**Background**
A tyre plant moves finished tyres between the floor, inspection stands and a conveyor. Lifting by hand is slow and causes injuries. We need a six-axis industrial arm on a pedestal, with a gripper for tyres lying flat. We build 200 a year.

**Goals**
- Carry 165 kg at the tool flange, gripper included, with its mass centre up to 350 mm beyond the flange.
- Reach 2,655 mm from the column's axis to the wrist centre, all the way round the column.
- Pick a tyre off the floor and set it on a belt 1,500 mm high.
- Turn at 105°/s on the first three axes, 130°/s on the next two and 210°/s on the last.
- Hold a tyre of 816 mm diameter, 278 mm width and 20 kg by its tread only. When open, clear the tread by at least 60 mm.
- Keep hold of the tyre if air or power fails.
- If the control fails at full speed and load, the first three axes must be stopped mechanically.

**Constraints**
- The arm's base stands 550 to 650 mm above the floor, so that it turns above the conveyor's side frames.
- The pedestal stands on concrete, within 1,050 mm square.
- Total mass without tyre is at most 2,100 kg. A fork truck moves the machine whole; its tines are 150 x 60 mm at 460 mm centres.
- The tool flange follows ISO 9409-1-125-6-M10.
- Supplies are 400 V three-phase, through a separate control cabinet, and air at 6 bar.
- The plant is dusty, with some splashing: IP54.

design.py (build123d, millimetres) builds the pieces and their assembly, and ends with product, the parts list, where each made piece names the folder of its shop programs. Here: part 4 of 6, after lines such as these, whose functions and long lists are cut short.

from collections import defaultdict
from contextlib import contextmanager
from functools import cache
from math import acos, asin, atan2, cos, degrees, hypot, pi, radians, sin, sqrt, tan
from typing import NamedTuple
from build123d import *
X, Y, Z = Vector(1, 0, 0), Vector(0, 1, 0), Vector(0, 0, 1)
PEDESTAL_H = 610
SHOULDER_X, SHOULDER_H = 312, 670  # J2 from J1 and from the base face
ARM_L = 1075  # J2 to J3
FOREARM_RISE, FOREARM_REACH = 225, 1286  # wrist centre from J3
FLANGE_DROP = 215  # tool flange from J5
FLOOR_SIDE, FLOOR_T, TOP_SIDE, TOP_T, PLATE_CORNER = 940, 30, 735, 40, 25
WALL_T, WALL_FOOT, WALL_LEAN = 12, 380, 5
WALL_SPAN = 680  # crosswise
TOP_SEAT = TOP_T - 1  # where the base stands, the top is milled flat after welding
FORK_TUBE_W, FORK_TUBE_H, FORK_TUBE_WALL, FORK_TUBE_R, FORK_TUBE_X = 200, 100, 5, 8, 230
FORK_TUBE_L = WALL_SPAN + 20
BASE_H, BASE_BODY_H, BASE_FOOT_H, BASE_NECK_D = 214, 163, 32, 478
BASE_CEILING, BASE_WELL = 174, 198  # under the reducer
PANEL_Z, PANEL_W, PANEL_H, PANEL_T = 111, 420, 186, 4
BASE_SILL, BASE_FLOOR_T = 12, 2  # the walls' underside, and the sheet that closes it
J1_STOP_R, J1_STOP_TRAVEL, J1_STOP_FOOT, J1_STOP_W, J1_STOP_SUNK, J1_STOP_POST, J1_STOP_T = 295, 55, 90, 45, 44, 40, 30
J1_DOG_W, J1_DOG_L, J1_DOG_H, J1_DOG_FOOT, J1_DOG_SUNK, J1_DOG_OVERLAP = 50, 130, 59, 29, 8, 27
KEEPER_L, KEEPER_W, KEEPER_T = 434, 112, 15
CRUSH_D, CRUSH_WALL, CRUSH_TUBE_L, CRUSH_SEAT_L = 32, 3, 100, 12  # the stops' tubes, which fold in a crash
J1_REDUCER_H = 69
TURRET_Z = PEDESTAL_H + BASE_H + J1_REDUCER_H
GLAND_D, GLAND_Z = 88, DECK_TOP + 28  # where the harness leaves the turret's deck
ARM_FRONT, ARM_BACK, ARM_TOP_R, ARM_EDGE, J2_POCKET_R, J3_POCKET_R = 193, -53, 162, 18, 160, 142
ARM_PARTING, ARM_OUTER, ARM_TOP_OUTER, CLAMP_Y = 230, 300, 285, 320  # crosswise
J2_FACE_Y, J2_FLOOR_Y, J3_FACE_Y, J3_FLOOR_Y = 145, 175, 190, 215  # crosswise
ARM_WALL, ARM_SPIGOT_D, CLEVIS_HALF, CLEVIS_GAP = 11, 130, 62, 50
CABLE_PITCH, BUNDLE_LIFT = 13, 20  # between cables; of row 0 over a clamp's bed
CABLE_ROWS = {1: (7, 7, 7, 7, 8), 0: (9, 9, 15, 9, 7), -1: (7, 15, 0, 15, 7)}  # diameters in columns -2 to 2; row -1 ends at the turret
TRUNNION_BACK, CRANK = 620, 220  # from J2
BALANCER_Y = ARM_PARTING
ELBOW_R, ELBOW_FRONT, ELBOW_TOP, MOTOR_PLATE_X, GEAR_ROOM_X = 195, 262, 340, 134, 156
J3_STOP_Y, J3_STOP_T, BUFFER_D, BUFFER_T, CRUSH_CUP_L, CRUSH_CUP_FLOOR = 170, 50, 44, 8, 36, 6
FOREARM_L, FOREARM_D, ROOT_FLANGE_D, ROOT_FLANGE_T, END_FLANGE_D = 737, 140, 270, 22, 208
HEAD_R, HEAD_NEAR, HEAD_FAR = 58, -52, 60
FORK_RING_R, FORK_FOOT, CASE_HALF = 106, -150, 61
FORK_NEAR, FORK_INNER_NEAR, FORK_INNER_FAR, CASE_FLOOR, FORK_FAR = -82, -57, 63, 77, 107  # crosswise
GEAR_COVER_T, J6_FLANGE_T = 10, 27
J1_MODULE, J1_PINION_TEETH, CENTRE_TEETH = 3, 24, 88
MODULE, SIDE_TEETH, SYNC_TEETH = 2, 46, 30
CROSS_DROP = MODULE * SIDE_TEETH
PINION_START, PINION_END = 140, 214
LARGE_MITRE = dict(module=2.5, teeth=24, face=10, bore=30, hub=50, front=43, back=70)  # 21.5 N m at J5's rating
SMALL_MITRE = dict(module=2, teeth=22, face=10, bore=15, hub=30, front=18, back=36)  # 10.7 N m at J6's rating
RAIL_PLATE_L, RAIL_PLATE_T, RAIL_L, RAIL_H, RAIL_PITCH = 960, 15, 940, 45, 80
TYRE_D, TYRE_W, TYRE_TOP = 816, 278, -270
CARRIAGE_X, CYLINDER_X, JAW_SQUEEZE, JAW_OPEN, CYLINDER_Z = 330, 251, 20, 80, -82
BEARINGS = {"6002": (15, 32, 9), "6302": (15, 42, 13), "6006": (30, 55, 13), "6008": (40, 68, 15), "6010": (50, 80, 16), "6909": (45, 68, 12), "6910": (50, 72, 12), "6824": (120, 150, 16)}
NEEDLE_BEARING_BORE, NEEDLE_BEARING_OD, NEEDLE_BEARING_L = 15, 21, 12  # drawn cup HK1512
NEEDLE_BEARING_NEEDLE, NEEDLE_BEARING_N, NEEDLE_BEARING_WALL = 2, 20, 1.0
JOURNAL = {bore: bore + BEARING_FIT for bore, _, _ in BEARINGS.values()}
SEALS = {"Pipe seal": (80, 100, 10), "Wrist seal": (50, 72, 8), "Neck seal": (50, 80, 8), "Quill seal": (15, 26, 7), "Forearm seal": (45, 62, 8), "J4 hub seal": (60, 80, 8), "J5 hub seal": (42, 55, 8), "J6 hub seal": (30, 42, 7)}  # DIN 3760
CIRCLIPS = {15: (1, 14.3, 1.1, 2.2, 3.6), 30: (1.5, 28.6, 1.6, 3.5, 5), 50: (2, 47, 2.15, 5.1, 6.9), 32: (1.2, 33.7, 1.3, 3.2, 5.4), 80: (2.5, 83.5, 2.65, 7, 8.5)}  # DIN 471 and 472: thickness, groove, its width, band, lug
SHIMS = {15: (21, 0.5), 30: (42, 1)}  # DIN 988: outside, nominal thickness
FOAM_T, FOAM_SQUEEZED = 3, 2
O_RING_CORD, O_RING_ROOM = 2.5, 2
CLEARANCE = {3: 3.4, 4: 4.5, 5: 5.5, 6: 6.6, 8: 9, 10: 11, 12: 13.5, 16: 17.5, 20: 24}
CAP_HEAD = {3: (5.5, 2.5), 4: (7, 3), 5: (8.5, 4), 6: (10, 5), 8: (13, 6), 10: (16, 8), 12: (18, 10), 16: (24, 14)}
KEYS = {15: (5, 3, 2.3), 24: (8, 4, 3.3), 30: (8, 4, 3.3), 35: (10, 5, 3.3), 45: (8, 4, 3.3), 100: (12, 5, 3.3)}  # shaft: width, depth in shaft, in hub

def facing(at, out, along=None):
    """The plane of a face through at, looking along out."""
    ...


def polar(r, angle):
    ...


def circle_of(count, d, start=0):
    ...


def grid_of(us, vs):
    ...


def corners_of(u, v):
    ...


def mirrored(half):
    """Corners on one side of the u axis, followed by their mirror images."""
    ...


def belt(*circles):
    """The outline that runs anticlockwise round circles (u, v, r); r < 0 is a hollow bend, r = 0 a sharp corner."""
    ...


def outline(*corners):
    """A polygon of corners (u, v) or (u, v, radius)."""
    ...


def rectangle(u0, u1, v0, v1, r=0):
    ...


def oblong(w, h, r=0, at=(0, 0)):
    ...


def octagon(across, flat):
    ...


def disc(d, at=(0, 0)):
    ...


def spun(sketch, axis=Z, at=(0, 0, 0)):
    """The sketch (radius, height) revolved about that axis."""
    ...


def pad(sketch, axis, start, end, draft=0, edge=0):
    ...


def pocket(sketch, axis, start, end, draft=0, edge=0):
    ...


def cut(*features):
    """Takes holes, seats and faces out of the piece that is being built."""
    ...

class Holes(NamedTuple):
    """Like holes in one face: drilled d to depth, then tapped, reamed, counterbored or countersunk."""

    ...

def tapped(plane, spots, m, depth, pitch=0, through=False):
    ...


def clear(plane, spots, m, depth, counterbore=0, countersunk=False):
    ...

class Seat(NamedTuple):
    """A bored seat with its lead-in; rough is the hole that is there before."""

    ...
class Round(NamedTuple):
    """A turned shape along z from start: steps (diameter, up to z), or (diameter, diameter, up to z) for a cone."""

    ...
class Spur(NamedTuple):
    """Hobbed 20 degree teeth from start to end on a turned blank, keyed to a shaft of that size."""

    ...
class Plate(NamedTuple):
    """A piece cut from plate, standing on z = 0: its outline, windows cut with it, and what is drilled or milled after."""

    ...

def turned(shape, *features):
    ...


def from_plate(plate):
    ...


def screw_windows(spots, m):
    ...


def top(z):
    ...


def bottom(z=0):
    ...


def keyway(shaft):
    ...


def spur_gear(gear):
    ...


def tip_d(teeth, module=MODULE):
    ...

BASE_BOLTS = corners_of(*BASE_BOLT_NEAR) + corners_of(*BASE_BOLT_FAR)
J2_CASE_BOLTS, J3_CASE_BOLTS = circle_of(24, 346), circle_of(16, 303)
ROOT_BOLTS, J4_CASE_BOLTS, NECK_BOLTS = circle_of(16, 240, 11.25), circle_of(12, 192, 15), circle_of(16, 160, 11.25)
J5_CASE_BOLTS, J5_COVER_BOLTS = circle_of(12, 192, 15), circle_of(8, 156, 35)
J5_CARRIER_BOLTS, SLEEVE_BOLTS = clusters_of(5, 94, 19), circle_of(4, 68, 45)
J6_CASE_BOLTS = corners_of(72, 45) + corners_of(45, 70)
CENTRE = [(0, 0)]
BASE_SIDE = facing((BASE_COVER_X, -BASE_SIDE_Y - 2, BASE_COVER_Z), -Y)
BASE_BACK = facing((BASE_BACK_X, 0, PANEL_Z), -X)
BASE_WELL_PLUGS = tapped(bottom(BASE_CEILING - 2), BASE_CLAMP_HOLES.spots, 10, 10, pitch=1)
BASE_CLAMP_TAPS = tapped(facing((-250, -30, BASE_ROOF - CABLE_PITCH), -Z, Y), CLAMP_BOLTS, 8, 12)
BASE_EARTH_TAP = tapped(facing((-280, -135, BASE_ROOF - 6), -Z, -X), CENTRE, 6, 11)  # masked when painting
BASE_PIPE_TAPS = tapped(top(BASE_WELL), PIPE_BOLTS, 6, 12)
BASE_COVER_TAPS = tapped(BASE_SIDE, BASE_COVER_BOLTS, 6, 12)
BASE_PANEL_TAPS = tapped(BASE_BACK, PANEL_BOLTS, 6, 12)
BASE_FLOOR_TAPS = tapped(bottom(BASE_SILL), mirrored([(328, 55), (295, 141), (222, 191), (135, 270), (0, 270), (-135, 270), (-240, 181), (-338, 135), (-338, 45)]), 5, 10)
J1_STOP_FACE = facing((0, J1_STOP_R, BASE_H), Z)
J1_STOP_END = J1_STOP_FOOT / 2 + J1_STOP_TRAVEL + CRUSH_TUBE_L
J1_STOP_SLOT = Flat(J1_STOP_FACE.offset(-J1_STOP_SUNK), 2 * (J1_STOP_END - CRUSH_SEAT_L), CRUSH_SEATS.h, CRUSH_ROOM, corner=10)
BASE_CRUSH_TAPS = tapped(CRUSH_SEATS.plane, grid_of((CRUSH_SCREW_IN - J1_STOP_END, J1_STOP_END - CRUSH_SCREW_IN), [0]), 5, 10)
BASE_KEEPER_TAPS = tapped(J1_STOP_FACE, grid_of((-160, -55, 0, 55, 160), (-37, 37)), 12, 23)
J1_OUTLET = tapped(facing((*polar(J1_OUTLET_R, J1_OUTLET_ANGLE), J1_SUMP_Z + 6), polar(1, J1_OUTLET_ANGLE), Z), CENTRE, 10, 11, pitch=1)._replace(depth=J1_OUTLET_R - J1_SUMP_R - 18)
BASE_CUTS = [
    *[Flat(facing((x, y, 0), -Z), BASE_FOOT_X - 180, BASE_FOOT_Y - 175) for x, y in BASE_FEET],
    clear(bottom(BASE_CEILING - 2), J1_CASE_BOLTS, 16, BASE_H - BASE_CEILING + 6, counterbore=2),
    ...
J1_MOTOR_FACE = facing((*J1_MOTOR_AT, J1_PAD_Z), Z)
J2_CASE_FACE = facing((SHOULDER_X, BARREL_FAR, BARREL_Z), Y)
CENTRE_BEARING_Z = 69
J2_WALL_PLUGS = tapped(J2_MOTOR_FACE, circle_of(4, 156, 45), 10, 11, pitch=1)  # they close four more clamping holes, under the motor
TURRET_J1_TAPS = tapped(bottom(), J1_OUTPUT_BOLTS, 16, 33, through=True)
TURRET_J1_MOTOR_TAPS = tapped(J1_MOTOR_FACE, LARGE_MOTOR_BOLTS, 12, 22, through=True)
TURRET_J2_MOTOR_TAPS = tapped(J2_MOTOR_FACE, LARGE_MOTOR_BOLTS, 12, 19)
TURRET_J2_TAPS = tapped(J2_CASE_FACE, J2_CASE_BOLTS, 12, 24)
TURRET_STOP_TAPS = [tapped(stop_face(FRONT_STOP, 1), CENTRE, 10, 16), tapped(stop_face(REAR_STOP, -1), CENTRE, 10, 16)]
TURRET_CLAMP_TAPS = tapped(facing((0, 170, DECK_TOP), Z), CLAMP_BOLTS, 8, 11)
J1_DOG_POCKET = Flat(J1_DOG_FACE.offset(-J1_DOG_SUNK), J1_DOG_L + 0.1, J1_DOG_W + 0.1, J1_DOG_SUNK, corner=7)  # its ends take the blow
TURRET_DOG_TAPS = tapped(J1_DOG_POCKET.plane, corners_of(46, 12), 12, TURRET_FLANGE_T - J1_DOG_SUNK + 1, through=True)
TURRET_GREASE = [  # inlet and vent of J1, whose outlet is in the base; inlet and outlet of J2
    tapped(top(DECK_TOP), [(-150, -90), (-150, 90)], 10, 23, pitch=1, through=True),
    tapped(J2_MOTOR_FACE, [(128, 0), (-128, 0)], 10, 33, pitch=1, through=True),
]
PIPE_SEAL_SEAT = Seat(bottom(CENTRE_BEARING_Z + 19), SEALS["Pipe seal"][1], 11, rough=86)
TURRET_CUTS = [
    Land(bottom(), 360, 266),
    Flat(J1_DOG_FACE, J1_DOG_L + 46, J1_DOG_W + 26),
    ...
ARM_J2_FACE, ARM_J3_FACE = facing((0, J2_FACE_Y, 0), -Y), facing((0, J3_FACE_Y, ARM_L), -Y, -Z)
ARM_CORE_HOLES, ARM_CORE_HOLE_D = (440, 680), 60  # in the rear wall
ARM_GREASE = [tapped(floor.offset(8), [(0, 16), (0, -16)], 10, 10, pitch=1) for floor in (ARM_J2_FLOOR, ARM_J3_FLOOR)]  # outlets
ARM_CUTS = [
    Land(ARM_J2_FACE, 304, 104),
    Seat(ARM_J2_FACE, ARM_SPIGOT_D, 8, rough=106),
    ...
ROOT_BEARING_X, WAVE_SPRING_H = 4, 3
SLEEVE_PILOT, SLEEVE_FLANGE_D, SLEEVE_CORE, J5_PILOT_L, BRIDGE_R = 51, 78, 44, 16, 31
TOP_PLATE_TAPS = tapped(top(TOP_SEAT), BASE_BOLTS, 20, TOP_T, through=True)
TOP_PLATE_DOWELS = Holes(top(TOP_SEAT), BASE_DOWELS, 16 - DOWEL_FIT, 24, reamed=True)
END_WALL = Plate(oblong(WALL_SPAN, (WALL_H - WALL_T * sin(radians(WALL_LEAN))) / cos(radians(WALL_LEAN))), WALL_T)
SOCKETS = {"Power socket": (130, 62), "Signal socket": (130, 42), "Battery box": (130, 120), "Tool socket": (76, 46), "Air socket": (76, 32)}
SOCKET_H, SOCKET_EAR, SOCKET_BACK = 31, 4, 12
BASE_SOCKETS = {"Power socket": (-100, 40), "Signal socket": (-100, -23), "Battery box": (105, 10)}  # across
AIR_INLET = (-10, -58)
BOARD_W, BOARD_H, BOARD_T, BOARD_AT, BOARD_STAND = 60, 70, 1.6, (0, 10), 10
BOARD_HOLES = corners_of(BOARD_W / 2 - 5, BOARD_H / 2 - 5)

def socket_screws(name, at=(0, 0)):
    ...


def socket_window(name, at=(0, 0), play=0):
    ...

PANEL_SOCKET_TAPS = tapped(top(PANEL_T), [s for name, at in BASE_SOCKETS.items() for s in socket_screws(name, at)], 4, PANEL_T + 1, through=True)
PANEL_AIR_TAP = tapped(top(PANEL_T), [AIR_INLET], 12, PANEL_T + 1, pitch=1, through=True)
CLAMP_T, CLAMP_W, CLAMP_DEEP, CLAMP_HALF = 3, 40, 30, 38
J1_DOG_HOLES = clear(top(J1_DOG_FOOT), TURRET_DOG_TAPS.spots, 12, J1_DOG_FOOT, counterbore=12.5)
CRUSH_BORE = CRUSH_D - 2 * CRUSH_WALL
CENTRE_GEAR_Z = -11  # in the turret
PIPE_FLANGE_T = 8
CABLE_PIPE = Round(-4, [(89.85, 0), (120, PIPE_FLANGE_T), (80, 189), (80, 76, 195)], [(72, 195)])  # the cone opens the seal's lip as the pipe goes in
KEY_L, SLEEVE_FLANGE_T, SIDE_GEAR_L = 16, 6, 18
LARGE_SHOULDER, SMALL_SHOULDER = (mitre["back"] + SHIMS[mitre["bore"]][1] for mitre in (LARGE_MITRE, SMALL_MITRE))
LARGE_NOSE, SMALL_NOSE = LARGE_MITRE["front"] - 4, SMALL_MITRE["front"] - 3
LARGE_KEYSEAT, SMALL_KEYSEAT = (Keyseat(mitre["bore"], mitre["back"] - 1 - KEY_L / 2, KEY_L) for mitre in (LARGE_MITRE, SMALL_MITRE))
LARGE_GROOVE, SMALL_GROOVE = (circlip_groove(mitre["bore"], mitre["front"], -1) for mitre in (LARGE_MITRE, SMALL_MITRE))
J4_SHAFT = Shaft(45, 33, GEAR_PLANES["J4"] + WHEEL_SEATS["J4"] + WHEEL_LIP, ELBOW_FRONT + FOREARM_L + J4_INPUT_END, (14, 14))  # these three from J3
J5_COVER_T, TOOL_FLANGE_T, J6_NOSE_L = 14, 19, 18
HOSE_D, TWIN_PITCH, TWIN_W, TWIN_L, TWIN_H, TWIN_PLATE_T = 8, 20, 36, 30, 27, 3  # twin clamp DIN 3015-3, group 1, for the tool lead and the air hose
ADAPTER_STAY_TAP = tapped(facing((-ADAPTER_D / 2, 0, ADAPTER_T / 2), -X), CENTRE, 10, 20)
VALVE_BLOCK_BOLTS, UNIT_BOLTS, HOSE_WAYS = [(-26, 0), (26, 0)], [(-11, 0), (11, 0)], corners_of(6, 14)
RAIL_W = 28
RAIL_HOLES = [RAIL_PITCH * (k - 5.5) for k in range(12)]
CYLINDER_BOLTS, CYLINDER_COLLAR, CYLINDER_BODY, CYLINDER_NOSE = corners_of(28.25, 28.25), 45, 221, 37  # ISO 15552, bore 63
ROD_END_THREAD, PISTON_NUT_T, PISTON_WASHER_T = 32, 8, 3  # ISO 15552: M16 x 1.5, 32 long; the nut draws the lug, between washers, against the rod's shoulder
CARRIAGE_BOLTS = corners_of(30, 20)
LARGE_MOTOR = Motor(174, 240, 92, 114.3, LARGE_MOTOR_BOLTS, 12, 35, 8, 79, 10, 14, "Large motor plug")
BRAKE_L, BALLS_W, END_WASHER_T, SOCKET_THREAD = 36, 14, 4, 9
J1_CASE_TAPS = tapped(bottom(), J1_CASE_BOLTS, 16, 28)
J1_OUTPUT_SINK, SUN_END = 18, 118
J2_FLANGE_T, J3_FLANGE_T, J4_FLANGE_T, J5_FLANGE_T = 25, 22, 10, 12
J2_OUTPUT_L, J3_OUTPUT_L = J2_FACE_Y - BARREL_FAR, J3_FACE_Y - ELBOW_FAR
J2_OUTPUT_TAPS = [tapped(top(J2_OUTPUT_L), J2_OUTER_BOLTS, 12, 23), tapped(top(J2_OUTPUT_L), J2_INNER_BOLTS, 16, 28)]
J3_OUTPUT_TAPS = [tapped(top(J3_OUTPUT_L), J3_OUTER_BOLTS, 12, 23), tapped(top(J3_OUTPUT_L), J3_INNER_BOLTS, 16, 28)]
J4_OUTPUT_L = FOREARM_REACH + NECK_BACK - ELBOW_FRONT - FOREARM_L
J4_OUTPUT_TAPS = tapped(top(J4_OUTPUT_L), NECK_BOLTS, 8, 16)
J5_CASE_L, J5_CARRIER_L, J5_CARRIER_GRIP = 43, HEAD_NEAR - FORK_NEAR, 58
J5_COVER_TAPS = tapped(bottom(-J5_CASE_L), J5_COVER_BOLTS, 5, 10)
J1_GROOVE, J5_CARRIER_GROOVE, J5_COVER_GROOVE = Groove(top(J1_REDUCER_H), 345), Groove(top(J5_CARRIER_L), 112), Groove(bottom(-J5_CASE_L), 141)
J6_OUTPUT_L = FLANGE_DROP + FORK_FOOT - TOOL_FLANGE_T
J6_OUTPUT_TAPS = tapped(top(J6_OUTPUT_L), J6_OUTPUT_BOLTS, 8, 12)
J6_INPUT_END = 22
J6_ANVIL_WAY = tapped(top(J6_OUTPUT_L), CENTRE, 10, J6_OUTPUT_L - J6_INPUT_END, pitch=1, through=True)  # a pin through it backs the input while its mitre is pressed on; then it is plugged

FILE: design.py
def make_j3_reducer_case():
    shape = Round(-50, [(250, -14), (283.96, 0), (325, J3_FLANGE_T), (280, 37)], [(225, -10), (268, 18), (256, 37)], 1)
    return turned(shape, clear(top(J3_FLANGE_T), J3_CASE_BOLTS, 12, J3_FLANGE_T))


def make_j3_reducer_output():
    shape = Round(-48, [(224.9, -9.95), (267.9, 17.95), (255.9, J3_OUTPUT_L), (ARM_SPIGOT_D - 0.03, J3_OUTPUT_L + 6)], [(56, 14), (38, J3_OUTPUT_L + 6)])
    return turned(shape, *J3_OUTPUT_TAPS)


def make_input_gear():
    """The sun gear that comes with the J2 and the J3 reducer."""
    with BuildPart() as gear:
        add(spur_gear(Spur(Round(LARGE_MOTOR.collar, [(54, 92), (26, 98), (tip_d(16), SUN_END)], [(LARGE_MOTOR.shaft, 81), (CLEARANCE[10], SUN_END)]), MODULE, 16, 98, SUN_END)))
        pocket(keyway(LARGE_MOTOR.shaft), Z, 0, 81)
    return gear.part


def make_j4_reducer_case():
    shape = Round(-7, [(149.97, 0), (END_FLANGE_D, J4_FLANGE_T), (176, 51)], [(120, 10), (140, 35), (120, 51)])
    return turned(shape, clear(top(J4_FLANGE_T), J4_CASE_BOLTS, 8, J4_FLANGE_T))


def make_j4_reducer_output():
    shape = Round(-6, [(119.9, 10.05), (139.9, 34.95), (119.9, 52), (176, J4_OUTPUT_L), (99.97, J4_OUTPUT_L + 5)], [(60.1, 10), (72, 40), (60.1, 56), (76, J4_OUTPUT_L + 5)])
    return turned(shape, J4_OUTPUT_TAPS)


def make_j4_reducer_input():
    with BuildPart() as sleeve:
        add(Round(-6, [(60, 10.05), (71.9, 39.95), (60, 54)], [(J4_SHAFT.d + 0.02, 54)]).solid())
        pocket(keyway(J4_SHAFT.d), Z, -6, 54)
    return sleeve.part


def make_j5_reducer_case():
    shape = Round(-J5_CASE_L, [(170, -J5_FLANGE_T), (2 * FORK_RING_R, 0), (159.97, J5_PILOT_L)], [(130, -41), (37, -38), (130, -20), (146, 8), (130, J5_PILOT_L)])
    return turned(shape, clear(top(0), J5_CASE_BOLTS, 8, J5_FLANGE_T), J5_COVER_TAPS, J5_COVER_GROOVE, Holes(bottom(-41), J5_CARRIER_BOLTS, 14, 4))


def make_j5_reducer_carrier():
    shape = Round(-37, [(129.9, -19.95), (145.9, 7.95), (129.9, 24), (2 * HEAD_R, J5_CARRIER_L), (67.97, J5_CARRIER_L + 4)], [(36.1, -20), (48, 0), (36.1, 10), (54, J5_CARRIER_L + 4)])
    return turned(shape, clear(bottom(-37), J5_CARRIER_BOLTS, 8, J5_CARRIER_L + 37, counterbore=J5_CARRIER_L + 37 - J5_CARRIER_GRIP), J5_CARRIER_GROOVE)


def make_j5_reducer_input():
    """It stands as its mitre does, the cone's apex at the origin."""
    face = -FORK_NEAR
    with BuildPart() as shaft:
        add(Round(LARGE_NOSE, [(JOURNAL[30], LARGE_SHOULDER), (36, face + 0.05), (47.9, face + 19.95), (36, face + 40)], grooves=[LARGE_GROOVE]).solid())
        cut(LARGE_KEYSEAT)
    return shaft.part


def make_j6_reducer_case():
    with BuildPart() as case:
        pad(octagon(170, 132), Z, 0, J6_FLANGE_T)
        add(Round(-5, [(109.97, 0)]).solid())
        add(Round(-6, [(96, 6), (120, 20), (96, J6_FLANGE_T)], edge=0).solid(), mode=Mode.SUBTRACT)
        cut(clear(top(J6_FLANGE_T), J6_CASE_BOLTS, 8, J6_FLANGE_T, counterbore=9))
    return case.part


def make_j6_reducer_output():
    shape = Round(-4, [(95.9, 6.05), (119.9, 19.95), (95.9, J6_OUTPUT_L - J6_NOSE_L), (131.97, J6_OUTPUT_L)], [(22.1, 4), (32, J6_INPUT_END), (0, J6_OUTPUT_L)])
    return turned(shape, J6_OUTPUT_TAPS, J6_ANVIL_WAY)


def make_j6_reducer_input():
    """It stands as its mitre does, the cone's apex at the origin."""
    face = -FORK_FOOT - CROSS_DROP
    with BuildPart() as shaft:
        add(Round(SMALL_NOSE, [(JOURNAL[15], SMALL_SHOULDER), (22, face + 4.05), (31.9, face + 21.95)], grooves=[SMALL_GROOVE]).solid())
        cut(SMALL_KEYSEAT)
    return shaft.part


# ================================================================ bought: bearings, seals, keys
def make_bearing_inner(code):
    bore, outside, width = BEARINGS[code]
    land, balls = bore + 0.3 * (outside - bore), bore + 0.6 * (outside - bore)
    return turned(Round(0, [(land, 0.3 * width), (balls, 0.7 * width), (land, width)], [(bore, width)], 0.3))


def make_bearing_outer(code):
    bore, outside, width = BEARINGS[code]
    land, balls, shield = (bore + share * (outside - bore) for share in (0.3, 0.6, 0.7))
    with BuildPart() as ring:
        add(Round(0, [(outside, width)], [(land + 0.06, 0.3 * width - 0.03), (balls + 0.06, 0.7 * width + 0.03), (land + 0.06, width)], 0.3).solid())
        for z in (0, width - 0.4):
            pocket(disc(shield), Z, z, z + 0.4)
    return ring.part


def make_needle_bearing_cup():
    with BuildPart() as cup:
        Cylinder(NEEDLE_BEARING_OD / 2, NEEDLE_BEARING_L)
        fillet(cup.edges().filter_by(GeomType.CIRCLE), 0.8 * NEEDLE_BEARING_WALL)  # drawn and rolled over
        Cylinder(NEEDLE_BEARING_OD / 2 - NEEDLE_BEARING_WALL, NEEDLE_BEARING_L - 2 * NEEDLE_BEARING_WALL, mode=Mode.SUBTRACT)
        Cylinder(NEEDLE_BEARING_BORE / 2 + 0.2 * NEEDLE_BEARING_NEEDLE, NEEDLE_BEARING_L, mode=Mode.SUBTRACT)  # the lips keep the cage in
    return Pos(0, 0, NEEDLE_BEARING_L / 2) * cup.part


def make_needle_bearing_needles():
    middle, room = (NEEDLE_BEARING_BORE + NEEDLE_BEARING_NEEDLE) / 2, NEEDLE_BEARING_L - 2 * NEEDLE_BEARING_WALL
    with BuildPart() as needles:
        Cylinder(middle + 0.25 * NEEDLE_BEARING_NEEDLE, room - 0.2)  # the cage
        Cylinder(middle - 0.2 * NEEDLE_BEARING_NEEDLE, room, mode=Mode.SUBTRACT)
        with PolarLocations(middle, NEEDLE_BEARING_N):
            Cylinder(NEEDLE_BEARING_NEEDLE / 2 - 0.01, room - 0.4 * NEEDLE_BEARING_NEEDLE - 0.6)
    return Pos(0, 0, NEEDLE_BEARING_L / 2) * needles.part


def make_circlip(size):
    """Its gap looks to -x, away from the key."""
    t, floor, _, band, lug = CIRCLIPS[size]
    way = 1 if floor < size else -1
    with BuildPart() as clip:
        with BuildSketch():
            Circle(max(floor / 2, floor / 2 + way * band))
            Circle(min(floor / 2, floor / 2 + way * band), mode=Mode.SUBTRACT)
            middle = (floor + way * (lug + 0.1)) / 2
            with Locations(*[(-sqrt(middle**2 - lug**2), side * lug) for side in (1, -1)]):
                Circle(lug / 2)
                Circle(lug / 5, mode=Mode.SUBTRACT)
            Rectangle(size, 1.2 * lug, align=(Align.MAX, Align.CENTER), mode=Mode.SUBTRACT)
        extrude(amount=t)
    return clip.part


def make_shim(size):
    return make_washer(size + 0.1, *SHIMS[size])


def make_wave_spring():
    """Three waves, drawn at their working height."""
    t = 0.8
    wave = lambda d: Edge.make_spline([(*polar(d / 2, a), (WAVE_SPRING_H - t) / 2 * (1 + cos(radians(3 * a)))) for a in range(0, 360, 10)], periodic=True)
    with BuildPart() as spring:
        extrude(Face.make_surface_from_curves(wave(58), wave(67.4)), amount=t, dir=Z)
    return spring.part


def make_seal(name):
    """Its back stands on z = 0; its lip looks to +z, to the grease."""
    bore, outside, width = SEALS[name]
    with BuildPart() as seal:
        add(Round(0, [(outside, width)], [(bore + 2, width - 3), (bore, width - 1), (bore + 2, width)], 0.3).solid())
        add(Round(2, [(bore + 0.75 * (outside - bore), width)], [(bore + 0.35 * (outside - bore), width)], 0).solid(), mode=Mode.SUBTRACT)
    return seal.part


def make_o_ring(bore):
    """It lies in a groove, or under a pilot on the floor of its seat, squeezed by a fifth."""
    with BuildPart() as ring:
        Torus((bore + O_RING_CORD) / 2, O_RING_CORD / 2)
    return ring.part


def make_key(shaft, length=KEY_L):
    """DIN 6885 A, lying on z = 0 along x."""
    width, in_shaft, in_hub = KEYS[shaft]
    with BuildPart() as key:
        with BuildSketch():
            SlotOverall(length, width)
        extrude(amount=in_shaft + in_hub - 0.3)
    return key.part


# ================================================================ bought: fasteners and fittings
HEXAGON_HEAD = {8: (13, 5.3), 20: (30, 12.5)}
BUTTON_HEAD = {4: (7.6, 2.2, 2.5), 5: (9.5, 2.75, 3), 6: (10.5, 3.3, 4), 10: (17.5, 5.5, 6)}


def hexagon(across):
    return outline(*circle_of(6, across / cos(radians(30))))


def make_screw(standard, m, length):
    r = m / 2
    with BuildPart() as screw:
        shank = [(0, -length), (r - 0.1 * r, -length), (r, 0.1 * r - length)]
        if standard == "ISO4017":
            add(spun(outline(*shank, (r, 0), (0, 0))))
            pad(hexagon(HEXAGON_HEAD[m][0]), Z, 0, HEXAGON_HEAD[m][1])
            return screw.part
        if standard == "ISO4762":
            (d, key), high = CAP_HEAD[m], m
            head = [(r, 0), (d / 2, 0), (d / 2, 0.9 * m), (d / 2 - 0.1 * m, m)]
        elif standard == "ISO7380":
            d, high, key = BUTTON_HEAD[m]
            head = [(r, 0), (d / 2, 0), (d / 2, 0.15 * high), (0.38 * d, 0.7 * high), (0.22 * d, high)]
        else:
            high, key = 0, CAP_HEAD[m][1] - 1
            head = [(r, -0.62 * m), (1.12 * m - 0.03, -0.03), (1.12 * m - 0.03, 0)]
        add(spun(outline(*shank, *head, (0, high))))
        pocket(hexagon(key), Z, high, high - 0.45 * m)
    return screw.part


def make_washer(bore, outside, t):
    return turned(Round(0, [(outside, t)], [(bore, t)], 0))


def make_nut(m, across, high):
    with BuildPart() as nut:
        pad(hexagon(across), Z, 0, high)
        pocket(disc(m), Z, 0, high)
    return nut.part


def make_pin(d, length):
    return turned(Round(0, [(d, length)]))


def make_set_screw(m, length, key):
    with BuildPart() as screw:
        add(Round(-length, [(m, 0)]).solid())
        pocket(hexagon(key), Z, 0, -min(4, length / 2))
    return screw.part


def make_grease_nipple():
    with BuildPart() as nipple:
        add(Round(-5.5, [(10, 0), (5, 6), (6.5, 10.5)]).solid())
        pad(hexagon(11), Z, 0, 3)
    return nipple.part


def make_stop_buffer():
    return turned(Round(-14, [(10, 0), (BUFFER_D, BUFFER_T)], edge=1))


def make_cup_buffer():
    return turned(Round(-6, [(CRUSH_BORE + 0.6, 0), (BUFFER_D, BUFFER_T)], edge=1))


def make_core_plug():
    return turned(Round(-9, [(ARM_CORE_HOLE_D + 0.4, 0), (ARM_CORE_HOLE_D + 8, 2)], [(ARM_CORE_HOLE_D - 5, 0), (0, 2)]))


def make_standoff():
    with BuildPart() as standoff:
        pad(hexagon(5.5), Z, 0, BOARD_STAND)
        pad(disc(3), Z, 0, -PANEL_T)
        pocket(disc(3), Z, BOARD_STAND, BOARD_STAND - 6)
    return standoff.part


def make_socket(name):
    """A bulkhead connector or battery case: two ears on the panel, its insert through the window."""
    w, h = SOCKETS[name]
    with BuildPart() as socket:
        pad(oblong(w, h, 4), Z, 0, SOCKET_EAR)
        pad(oblong(w - 24, h, 4), Z, SOCKET_EAR, SOCKET_H, edge=2)
        pad(socket_window(name), Z, 0, -SOCKET_BACK)
        cut(clear(top(SOCKET_EAR), socket_screws(name), 4, SOCKET_EAR))
    return socket.part


def make_air_inlet():
    with BuildPart() as fitting:
        add(Round(-SOCKET_BACK, [(12, 0), (15, 20)], [(6, 20)]).solid())
        pad(hexagon(19) - disc(6), Z, 0, 6)
    return fitting.part


EARTH_LUG_T, EARTH_LUG_END, TAPE_W = 1, (22, 0, 3), 50
HOSE_TIES, HOSE_Y, HOSE_SPREAD = (200, 280), FOREARM_D / 2 + 4, 4.5  # along the forearm
HOSE_COIL_X, HOSE_COIL_Y, HOSE_COIL_D, HOSE_COIL_PITCH, HOSE_COIL_TURNS = -470, 150, 60, 18, 14  # from the wrist centre
GLAND_L, SLEEVE_D = 16, 68
GLAND_WAYS = [(column * CABLE_PITCH, row * CABLE_PITCH, d) for row, sizes in CABLE_ROWS.items() for column, d in enumerate(sizes, -2) if d]
GROMMET_WAYS = [(CABLE_PITCH * (0.5 - row), 0, CABLE_ROWS[row][-1]) for row in (0, 1)]


def make_earth_lug():
    with BuildPart() as lug:
        pad(belt((0, 0, 6), (14, 0, 2)) - disc(6.4), Z, 0, EARTH_LUG_T)
        pad(disc(5.6, EARTH_LUG_END[1:]), X, 12, EARTH_LUG_END[0])
    return lug.part


def make_wrap(*rows):
    """Rubber tape round and between the cables, on its bed at z = 0; the clamp squeezes its middle by 4."""
    half, high = CLAMP_HALF - CLAMP_T / 2, CLAMP_DEEP - min(rows) * CABLE_PITCH
    with BuildPart() as wrap:
        pad(rectangle(-half, half, 0, high, CLAMP_T), Y, -CLAMP_W / 2, CLAMP_W / 2)
        for side in (1, -1):
            pad(rectangle(-half, half, 0, high + 4, 2 * CLAMP_T), Y, side * CLAMP_W / 2, side * TAPE_W / 2)
        for row in rows:
            for column, d in enumerate(CABLE_ROWS[row], -2):
                if d:
                    pocket(disc(d, (column * CABLE_PITCH, BUNDLE_LIFT - row * CABLE_PITCH)), Y, -TAPE_W / 2, TAPE_W / 2)
    return wrap.part


def make_bushing(hole, depth, tight):
    """It lines the edge of a cable's hole."""
    return turned(Round(-depth, [(hole + tight, 0), (hole + 8, 2)], [(hole - 4, 2)]))


def make_gland(hole, depth, tight, ways):
    """A slit rubber plug that closes round each cable (u, v, d)."""
    with BuildPart() as gland:
        add(Round(-depth, [(hole + tight, 0), (hole + 8, 2)]).solid())
        for u, v, d in ways:
            pocket(disc(d, (u, v)), Z, -depth, 2)
    return gland.part


def make_twin_clamp():
    """Its two halves, drawn shut; the ways run along y and are bell-mouthed."""
    r, end = HOSE_D / 2, TWIN_L / 2
    way = outline(*mirrored([(r, end - 4, 8), (r + 2.5, end), (0, end)]))
    with BuildPart() as clamp:
        pad(oblong(TWIN_W, TWIN_L, 1), Z, 0, TWIN_H)
        add([spun(way, Y, (side * TWIN_PITCH / 2, 0, TWIN_H / 2)) for side in (1, -1)], mode=Mode.SUBTRACT)
        cut(clear(top(TWIN_H), CENTRE, 6, TWIN_H))
    return clamp.part


def make_twin_clamp_plate():
    return from_plate(Plate(oblong(TWIN_W - 2, TWIN_L, 3), TWIN_PLATE_T, screw_windows(CENTRE, 6)))


def make_hose_tie():
    loop = lambda t: belt((0, 0, FOREARM_D / 2 + t), (HOSE_Y, -HOSE_SPREAD, 4 + t), (HOSE_Y, HOSE_SPREAD, 4 + t))
    with BuildPart() as tie:
        pad(loop(2.2) - loop(0.4), X, -3.8, 3.8)
        pad(rectangle(HOSE_Y + 5, HOSE_Y + 12, -5, 5, 1), X, -6, 6)
    return tie.part


# ================================================================ bought: gripper parts
CYLINDER_SIDE, CYLINDER_CAP, CYLINDER_BORE, CYLINDER_ROD, CYLINDER_PORT, SENSOR_SLOT = 75, 40.5, 63, 20, 16.66, 18
CYLINDER_TAPS = tapped(top(0), CYLINDER_BOLTS, 8, 17)
CYLINDER_PORTS = [facing((0, CYLINDER_SIDE / 2, z), Y, -Z * way) for z, way in ((-CYLINDER_CAP / 2, 1), (CYLINDER_CAP / 2 - CYLINDER_BODY, 1))]
CARRIAGE_TAPS = tapped(top(RAIL_H), CARRIAGE_BOLTS, 8, 11)
VALVE_T, JUNCTION_T, STAY_L, STAY_GRIP_L, FITTING_OUTLET, PILOT_OUTLET = 30, 25, 140, 40, (16, 0, 12), (16, 0, 22.5)


def make_air_cylinder():
    with BuildPart() as body:
        for z in (0, CYLINDER_CAP - CYLINDER_BODY):
            pad(oblong(CYLINDER_SIDE, CYLINDER_SIDE, 7.5), Z, z, z - CYLINDER_CAP)
        with BuildSketch(top(-CYLINDER_CAP)):
            RectangleRounded(CYLINDER_SIDE - 3, CYLINDER_SIDE - 3, 9)
            with Locations(*corners_of(SENSOR_SLOT, CYLINDER_SIDE / 2 - 1.5)):
                Rectangle(5.2, 10, mode=Mode.SUBTRACT)  # sensor slots
        extrude(amount=2 * CYLINDER_CAP - CYLINDER_BODY)
        pad(disc(CYLINDER_COLLAR), Z, -CYLINDER_BODY - 4, 27)
        pocket(disc(CYLINDER_BORE), Z, CYLINDER_CAP - CYLINDER_BODY, -CYLINDER_CAP)
        pocket(disc(CYLINDER_ROD + 0.2), Z, -CYLINDER_CAP, 27)
        cut(CYLINDER_TAPS, *[Seat(port, CYLINDER_PORT, 10, lead=0) for port in CYLINDER_PORTS])
    return body.part


def make_air_cylinder_rod():
    start = CYLINDER_CAP - CYLINDER_BODY
    piston = -CYLINDER_CAP - JAW_SQUEEZE - JAW_OPEN
    return turned(Round(start + 0.1, [(CYLINDER_BORE - 0.2, piston - 0.1), (CYLINDER_ROD, CYLINDER_NOSE), (16, CYLINDER_NOSE + ROD_END_THREAD)]))


def make_air_fitting():
    with BuildPart() as fitting:
        add(Round(-8, [(CYLINDER_PORT, 0), (20, 20)]).solid())
        pad(disc(12, FITTING_OUTLET[1:]), X, -FITTING_OUTLET[0], FITTING_OUTLET[0])
    return fitting.part


def make_lock_valve():
    with BuildPart() as valve:
        add(Round(-8, [(CYLINDER_PORT, 0), (22, 27)]).solid())
        for d, (reach, *spot) in ((12, FITTING_OUTLET), (8, PILOT_OUTLET)):
            pad(disc(d, spot), X, 0, reach)
    return valve.part


def make_reed_switch():
    with BuildPart() as switch:
        Box(5.2, 5, 28)
    return switch.part


def make_tyre_sensor():
    with BuildPart() as sensor:
        add(Round(-45, [(12, 10)]).solid())
        pad(hexagon(17), Z, 0, 4)
    return sensor.part


def rail_section(play):
    w, waist, h = RAIL_W / 2 + play, 10.25 + play, 26
    side = [(w, -play), (w, h * 0.45), (waist, h * 0.58), (waist, h * 0.68), (w, h * 0.8), (w, h * 0.95 + play), (w - h * 0.05, h + play)]
    return outline(*side, *[(-y, z) for y, z in reversed(side)])


def make_rail():
    with BuildPart() as rail:
        pad(rail_section(0), X, -RAIL_L / 2, RAIL_L / 2)
        cut(clear(top(26), grid_of(RAIL_HOLES, [0]), 8, 26, counterbore=12))
    return rail.part


def make_carriage():
    with BuildPart() as carriage:
        pad(oblong(93, 60), Z, 6, RAIL_H)
        pad(oblong(120, 58), Z, 6, RAIL_H - 2)
        pocket(rail_section(0.15), X, -60, 60)
        cut(CARRIAGE_TAPS)
    return carriage.part


def make_shoulder_screw():
    with BuildPart() as screw:
        add(Round(-14, [(12, 0), (15.96, 40), (24, 51)]).solid())
        pocket(hexagon(8), Z, 51, 45)
    return screw.part


def make_solenoid_valve():
    with BuildPart() as valve:
        pad(rectangle(-17, 17, -30, 24, 3), Z, 0, VALVE_T)
        pad(rectangle(-18, 18, -78, -30, 6), Z, 0, VALVE_T - 4, edge=2)  # coil
        pad(Pos(0, -63) * hexagon(14), Z, 0, VALVE_T)  # its nut
        pocket(disc(7, (0, -40)), Z, VALVE_T - 6, VALVE_T)  # manual override
        cut(clear(top(VALVE_T), UNIT_BOLTS, 4, VALVE_T))
    return valve.part


def make_junction_box():
    with BuildPart() as box:
        pad(rectangle(-16, 16, -27, 47, 3), Z, 0, JUNCTION_T)
        cut(clear(top(JUNCTION_T), UNIT_BOLTS, 4, JUNCTION_T))
    return box.part


def make_hose_stay():
    return turned(Round(-STAY_L, [(ADAPTER_STAY_TAP.thread, 0)]))


def make_stay_grip():
    return turned(Round(0, [(16, STAY_GRIP_L)], [(ADAPTER_STAY_TAP.thread, 15), (0, STAY_GRIP_L)], 1))


def make_tyre():
    """The work; its beads and wall."""
    r, half, bead, wall = TYRE_D / 2, TYRE_W / 2, 230, 13
    with BuildPart() as tyre:
        add(spun(outline(*mirrored([(r, half, 27), (bead, half, 3), (bead, half - wall, 3), (r - wall - 5, half - wall, 20)]))))
    return tyre.part

# ================================================================ where each copy stands, in the order of assembly
BASE, TURRET = Pos(0, 0, PEDESTAL_H), Pos(0, 0, TURRET_Z)
ARM = Pos(SHOULDER_X, 0, PEDESTAL_H + SHOULDER_H)
CAN = ARM * Pos(-TRUNNION_BACK, BALANCER_Y, 0)
ELBOW = ARM * Pos(0, 0, ARM_L)
FOREARM = ELBOW * Pos(ELBOW_FRONT, 0, FOREARM_RISE)
WRIST = ELBOW * Pos(FOREARM_REACH, 0, FOREARM_RISE)
TOOL = WRIST * Pos(0, 0, -FLANGE_DROP)
SHAFTS = ELBOW * facing((0, 0, FOREARM_RISE), X, Z).location  # z along the forearm from J3, keys up
ROD = CAN * facing((0, 0, 0), X).location  # z along the balancer from its trunnions

places, bodies, joins, order, named, plugs, beds = defaultdict(list), defaultdict(list), [], [], {}, {}, []
open_groups = [order]
TURNS_WITH = {"J4": (), "J5": ("J4",), "J6": ("J4", "J5")}  # the axes that a wrist motor's shaft passes through
PLUG_SWIVELS = {"J1": (0, 90), "J2": (90, 90), "J3": (180, 180), "J4": (0, 90), "J5": (-90, 180), "J6": (0, 90)}  # of the power and the encoder plug
SCREW_NAMES = {"ISO4762": "Cap screw", "ISO10642": "Countersunk screw", "ISO7380": "Button screw", "ISO4017": "Hexagon bolt"}


def put(name, body, at):
    """One more copy of a piece, on that body."""
    places[name].append(at)
    bodies[body].append(f"{name}-{len(places[name])}")
    return bodies[body][-1]


def step(copies, way=None, travel=0):
    open_groups[-1].append({"put": list(copies)} | ({"from": xyz(way), "travel": travel} if way else {}))


def and_then(*move):
    """Before the last step's straight move, its copies come in sideways from there."""
    last = open_groups[-1][-1]
    last["path"] = [xyz(Vector(last.pop("from")) * last.pop("travel")), list(move)]


def fit(name, body, at, way=None, travel=0, **held):
    """A copy that goes in alone; press=, weld= or clamp= names the copies that it is joined to."""
    copy = put(name, body, at)
    step([copy], way, travel)
    joins.extend([copy, other, how] for how, others in held.items() for other in others)
    return copy


@contextmanager
def built_aside(name, way, travel):
    steps = []
    open_groups.append(steps)
    yield
    open_groups.pop()
    open_groups[-1].append({"group": name, "steps": steps})
    step([f"@{name}"], way, travel)


def xyz(v):
    return [round(c, 5) + 0.0 for c in Vector(v)]


def point(frame, *at):
    return (frame * Pos(*at)).position


def axis_of(frame):
    return frame.z_axis.direction


def along(frame, z):
    return frame * Pos(0, 0, z)


def into_holes(name, body, frame, holes, lift=0, travel=20):
    mouths = [frame * mouth for mouth in holes.mouths(lift)]
    copies = [put(name, body, mouth) for mouth in mouths]
    step(copies, axis_of(mouths[0]), travel)
    return copies


def screw(body, frame, taps, grip, length, standard="ISO4762"):
    """Screws into these tapped holes, through grip of other metal; all go in with medium threadlocker, the reducers' in class 12.9."""
    return into_holes(f"{SCREW_NAMES[standard]} M{taps.thread}x{length}", body, frame, taps, grip, length + 2)


def bearing(code, at, way, travel, outer, inner):
    """Both rings in one step; outer and inner are the bodies that they turn with."""
    rings = put(f"Bearing {code} outer ring", outer, at), put(f"Bearing {code} inner ring", inner, at)
    step(rings, way, travel)
    return rings


def o_ring(body, frame, face, cuts):
    """An O-ring on the floor of the first seat in that face."""
    ring_in(body, frame, next(c for c in cuts if isinstance(c, Seat) and c.plane == face))


def ring_in(body, frame, seat):
    at = frame * seat.plane.offset(O_RING_ROOM / 2 - seat.depth).location
    fit(f"O-ring {int(seat.d - 2 * O_RING_CORD)}", body, at, axis_of(at), seat.depth + 10)


def clamp_harness(body, frame, taps, wrap="Cable wrap", sunk=0):
    """A clamp over the wrapped bundle, whose bed lies sunk under the clamp's feet."""
    at = frame * taps.plane.location
    beds.append((body, along(at, -sunk)))
    fit(wrap, body, along(at, -sunk), axis_of(at), 20)
    fit("Cable clamp", body, at, axis_of(at), 35)
    screw(body, frame, taps, CLAMP_T, 12)


def clamp_hoses(body, frame, tap):
    """A twin clamp that takes the pull of the tool lead and the air hose."""
    at = frame * tap.plane.location
    fit("Twin clamp", body, at, axis_of(at), 20)
    fit("Twin clamp plate", body, along(at, TWIN_H), axis_of(at), 20)
    screw(body, frame, tap, TWIN_H + TWIN_PLATE_T, 40)


def pressed(*pairs):
    joins.extend([a, b, "press"] for a, b in pairs)


def seal(name, body, back, housing, way, travel):
    """back: the frame of its back, z toward the grease."""
    fit(name, body, back, way, travel, press=[housing])


def turned_round(frame):
    return frame * Rot(180, 0, 0)


def circlip(body, frame, groove, bears, way, travel):
    """It lies at the start (bears -1) or the end (1) of its groove."""
    z = groove.start if bears < 0 else groove.end - CIRCLIPS[groove.face][0]
    fit(f"Circlip {groove.face}", body, along(frame, z), way, travel)


def dowels(name, body, frame, holes, sunk, into):
    pressed(*[(pin, into) for pin in into_holes(name, body, frame, holes, -sunk, sunk + 5)])


def covered(body, face, gasket):
    """Lays a foam gasket on the face; gives the frame of its cover."""
    fit(gasket, body, face, axis_of(face), 20)
    return along(face, FOAM_SQUEEZED)


def mitre_on(size, shaft, body, apex, sideways=0):
    """Shim, key, mitre and circlip, from the apex."""
    mitre, keyseat, groove = (LARGE_MITRE, LARGE_KEYSEAT, LARGE_GROOVE) if size == "Large" else (SMALL_MITRE, SMALL_KEYSEAT, SMALL_GROOVE)
    way = -axis_of(apex)
    fit(f"Shim {mitre['bore']}", body, along(apex, mitre["back"]), way, 40)
    key_in(shaft, body, apex, keyseat)
    if sideways:
        and_then(*xyz(way * sideways))
    named[f"{body} mitre"] = fit(f"{size} mitre", body, apex, way, 40, press=[shaft])
    circlip(body, apex, groove, 1, way, 25)


def key_in(shaft, body, frame, keyseat):
    at = frame * keyseat.plane.location
    return fit(f"Key {KEYS[keyseat.shaft][0]}", body, at, axis_of(at), KEYS[keyseat.shaft][1] + 1, press=[shaft])


def meshed(frame, teeth, mate, mate_teeth, contact):
    """The frame of a gear, turned so that its teeth lie in its mate's gaps at the contact."""
    own, other = (degrees(atan2(p.Y, p.X)) for p in (Plane(f).to_local_coords(contact) for f in (frame, mate)))
    return frame * Rot(0, 0, own - (180 - other * mate_teeth) / teeth)


def motor(axis, size, sizes, body, at, rotor_at=None):
    """A motor with its brake, encoder and two bearings."""
    parts = [put(f"{size} motor{part}", body, at) for part in ("", " brake", " encoder")]
    cages = [f"{axis} rotor with {other}" for other in TURNS_WITH.get(axis, ())] + [body, body]
    parts += [put(f"{size} motor bearing", cage, along(at, z)) for cage, z in zip(cages, sizes.bearings)]
    rotor = put(f"{size} motor rotor", f"{axis} rotor", rotor_at or at)
    step([*parts, rotor])
    named[f"{axis} motor"] = [parts[0], rotor]
    plugs[axis] = [(name, at * socket.location * Rot(0, 0, swivel)) for name, socket, swivel in zip((sizes.plug, "Encoder plug"), sizes.sockets, PLUG_SWIVELS[axis])]


def plug_in(axis, body):
    for name, at in plugs[axis]:
        fit(name, body, at, axis_of(at), 12)


def pinion_on(axis, sizes, at, washer, length):
    """Keyed, and drawn against the shaft's collar by one screw."""
    body, out = f"{axis} rotor", axis_of(at)
    fit(f"{axis} pinion", body, at, out, 80)
    seat = PINION_END - MOTOR_PLATE_X
    fit(washer, body, along(at, seat), out, 110)
    screw(body, at, sizes.end_tap, seat + END_WASHER_T - sizes.shaft_end, length)


def weld_pedestal():
    """MAG fillet welds all round."""
    floor = fit("Floor plate", "base", Pos())
    tubes = [fit("Fork tube", "base", facing((side * FORK_TUBE_X, -FORK_TUBE_L / 2, FLOOR_T + FORK_TUBE_H / 2), Y).location, Z, 20, weld=[floor]) for side in (1, -1)]
    sides = [fit("Side wall", "base", facing((0, y, FLOOR_T), -Y).location, Z, 110, weld=[floor, *tubes]) for y in (WALL_T - WALL_SPAN / 2, WALL_SPAN / 2)]
    ends = []
    for turn in (Rot(), Rot(0, 0, 180)):
        foot = turn * Pos(WALL_FOOT, 0, FLOOR_T) * Rot(0, -WALL_LEAN, 0)
        at = foot * facing((0, 0, END_WALL.sketch.bounding_box().max.Y), X).location
        ends.append(fit("End wall", "base", at, axis_of(at), 30, weld=[floor, *sides]))
    plate = fit("Top plate", "base", along(BASE, -TOP_SEAT), Z, 20, weld=sides + ends)
    dowels("Base dowel", "base", along(BASE, -TOP_SEAT), TOP_PLATE_DOWELS, 22, plate)


def build_swing_unit():
    """Built upside down, so that the J1 bolts are tightened from above, and then set on the pedestal."""
    reducer, gear = along(BASE, BASE_H), along(TURRET, CENTRE_GEAR_Z)
    with built_aside("swing unit", Z, 40):
        turret = fit("Turret", "turret", TURRET)
        seal("Pipe seal", "turret", TURRET * PIPE_SEAL_SEAT.plane.offset(-PIPE_SEAL_SEAT.depth).location, turret, -Z, 110)  # lip down, to the gear room
        fit("J1 stop dog", "turret", TURRET * J1_DOG_POCKET.plane.location, -Z, 20)
        screw("turret", TURRET, TURRET_DOG_TAPS, J1_DOG_FOOT - J1_DOG_HOLES.sink_depth, 35)
        with built_aside("J1 reducer", -Z, 100):
            output, sleeve = put("J1 reducer output", "turret", reducer), put("J1 reducer input", "J1 gear", reducer)
            step([put("J1 reducer case", "base", reducer), output, sleeve])
            with built_aside("centre gear", Z, 100):  # it takes its bearings first; the lower one then slides into its seat
                centre = fit("Centre gear", "J1 gear", gear, press=[sleeve])
                lower = bearing("6824", gear, -Z, 20, "turret", "J1 gear")
                upper = bearing("6824", along(TURRET, CENTRE_BEARING_Z), Z, 20, "turret", "J1 gear")
                pressed((lower[1], centre), (upper[1], centre))
            ring_in("turret", reducer, J1_GROOVE)
        screw("turret", TURRET, TURRET_J1_TAPS, J1_REDUCER_H - J1_OUTPUT_SINK, 80)
        with built_aside("base", -Z, 200):
            fit("Base", "base", BASE)
            into_holes("Grease plug", "base", BASE, BASE_WELL_PLUGS)
            into_holes("Earth lug", "base", BASE, BASE_EARTH_TAP)
            screw("base", BASE, BASE_EARTH_TAP, EARTH_LUG_T, 10)
            clamp_harness("base", BASE, BASE_CLAMP_TAPS, "Base wrap", CABLE_PITCH)
            o_ring("base", BASE, top(BASE_WELL), BASE_CUTS)
            pipe = fit("Cable pipe", "base", along(BASE, BASE_WELL), Z, 30)
            screw("base", BASE, BASE_PIPE_TAPS, PIPE_FLANGE_T, 16)
            o_ring("base", BASE, top(BASE_H), BASE_CUTS)
            into_holes("Grease plug", "base", BASE, J1_OUTLET, -1)
            step([put("Crush tube", "base", BASE * facing((side * J1_STOP_END, J1_STOP_R, BASE_H - J1_STOP_SUNK / 2), -X * side, Z).location) for side in (1, -1)], Z, 50)
            screw("base", BASE, BASE_CRUSH_TAPS, CRUSH_D, 40)
            fit("J1 stop slider", "J1 stop", BASE * J1_STOP_SLOT.plane.location, Z, 50)  # greased
            fit("J1 stop keeper", "base", BASE * J1_STOP_FACE.location, Z, 60)
            screw("base", BASE, BASE_KEEPER_TAPS, KEEPER_T, 35, "ISO10642")
        screw("base", reducer, J1_CASE_TAPS, BASE_H - BASE_CEILING, 65)
        fit("Pipe bushing", "base", along(BASE, BASE_WELL + CABLE_PIPE.inside[-1][-1]), Z, 50, press=[pipe])
        and_then(0, 130, 0)
        fit("Harness gland", "turret", along(TURRET, GLAND_Z), Z, 26, press=[turret])
        and_then(0, 130, 0)
        fit("Base floor", "base", covered("base", BASE * BASE_FLOOR_TAPS.plane.location, "Floor gasket"), -Z, 20)
        screw("base", BASE, BASE_FLOOR_TAPS, FOAM_SQUEEZED + BASE_FLOOR_T, 12, "ISO7380")
    for side in (1, -1):
        taps = TOP_PLATE_TAPS._replace(spots=[(x, y) for x, y in BASE_BOLTS if y * side > 0])
        into_holes("Washer M20", "base", along(BASE, -TOP_SEAT), taps, BASE_FOOT_H)
        and_then(0, 300 * side, 0)
        screw("base", along(BASE, -TOP_SEAT), taps, BASE_FOOT_H + 3, 70, "ISO4017")
        and_then(0, 300 * side, 0)
    clamp_harness("turret", TURRET, TURRET_CLAMP_TAPS)
    o_ring("turret", TURRET, J1_MOTOR_FACE, TURRET_CUTS)
    at = TURRET * facing(J1_MOTOR_FACE.origin, -Z, -X).location
    upright = meshed(TURRET * J1_MOTOR_FACE.location, J1_PINION_TEETH, gear, CENTRE_TEETH, (at.position + gear.position) / 2)
    with built_aside("J1 motor", Z, 190):
        motor("J1", "Large", LARGE_MOTOR, "turret", at, upright * Rot(180, 0, 0))
        pinion_on("J1", LARGE_MOTOR, upright * Rot(180, 0, 0), "Large end washer", 25)
    screw("turret", TURRET, TURRET_J1_MOTOR_TAPS, LARGE_MOTOR.flange, 35)
    plug_in("J1", "turret")


def fit_sockets(body, panel, sockets, taps):
    step([put(name, body, panel * Pos(*at, PANEL_T)) for name, at in sockets.items()], axis_of(panel), 20)
    screw(body, panel, taps, SOCKET_EAR, 8)


def close_base():
    panel = covered("base", BASE * BASE_BACK.location, "Panel gasket")
    with built_aside("connector panel", -X, 40):
        fit("Connector panel", "base", panel)
        fit_sockets("base", panel, BASE_SOCKETS, PANEL_SOCKET_TAPS)
        into_holes("Air inlet", "base", panel, PANEL_AIR_TAP)
        fit("Inlet nut", "base", panel * Pos(*AIR_INLET, -4), X, 15)
        inside = panel * Pos(*BOARD_AT) * Rot(180, 0, 0)
        posts = tapped(top(BOARD_STAND), BOARD_HOLES, 3, 6)
        into_holes("Standoff", "base", inside, posts, -BOARD_STAND)
        fit("Backup board", "base", along(inside, BOARD_STAND), X, 20)
        screw("base", inside, posts, BOARD_T, 6)
    screw("base", BASE, BASE_PANEL_TAPS, FOAM_SQUEEZED + PANEL_T, 16)
    fit("Base cover", "base", covered("base", BASE * BASE_SIDE.location, "Base gasket"), -Y, 20)
    screw("base", BASE, BASE_COVER_TAPS, FOAM_SQUEEZED + PANEL_T, 16)


def direct_motor(axis, body, frame, cuts, taps, length, sockets):
    """The J2 or J3 motor with the reducer's sun gear on its shaft; sockets: the way that they face."""
    at = frame * facing(taps.plane.origin, Y, sockets.cross(Y)).location
    o_ring(body, frame, taps.plane, cuts)
    with built_aside(f"{axis} motor", -Y, 240):
        motor(axis, "Large", LARGE_MOTOR, body, at)
        fit(f"{axis} reducer input", f"{axis} rotor", at, Y, 80)
        screw(f"{axis} rotor", at, LARGE_MOTOR.end_tap, SUN_END - LARGE_MOTOR.shaft_end, 55)
    screw(body, frame, taps, LARGE_MOTOR.flange, length)
    plug_in(axis, body)


def build_shoulder():
    reducer = TURRET * J2_CASE_FACE.location
    o_ring("turret", TURRET, J2_CASE_FACE, TURRET_CUTS)
    step([put("J2 reducer case", "turret", reducer), put("J2 reducer output", "lower arm", reducer)], Y, 70)
    screw("turret", TURRET, TURRET_J2_TAPS, J2_FLANGE_T, 45)
    for taps in TURRET_STOP_TAPS:
        into_holes("Stop buffer", "turret", TURRET, taps)
    for taps in TURRET_GREASE:
        into_holes("Grease nipple", "turret", TURRET, taps._replace(spots=taps.spots[:1]))
        into_holes("Grease plug", "turret", TURRET, taps._replace(spots=taps.spots[1:]))
    into_holes("Grease plug", "turret", TURRET, J2_WALL_PLUGS, -1)
    with built_aside("lower arm", Y, 60):
        arm = fit("Lower arm", "lower arm", ARM)
        for face in (ARM_J2_FACE, ARM_J3_FACE):
            o_ring("lower arm", ARM, face, ARM_CUTS)
    and_then(400, 0, 400)
    for taps, length in zip(J2_OUTPUT_TAPS, (50, 55)):
        screw("lower arm", reducer, taps, J2_FLOOR_Y - J2_FACE_Y, length)
    for taps in ARM_GREASE:
        into_holes("Grease plug", "lower arm", ARM, taps)
    for z in ARM_CORE_HOLES:
        fit("Core plug", "lower arm", ARM * facing((ARM_BACK, ARM_PARTING, z), -X).location, -X, 15, press=[arm])
    direct_motor("J2", "turret", TURRET, TURRET_CUTS, TURRET_J2_MOTOR_TAPS, 30, -X)
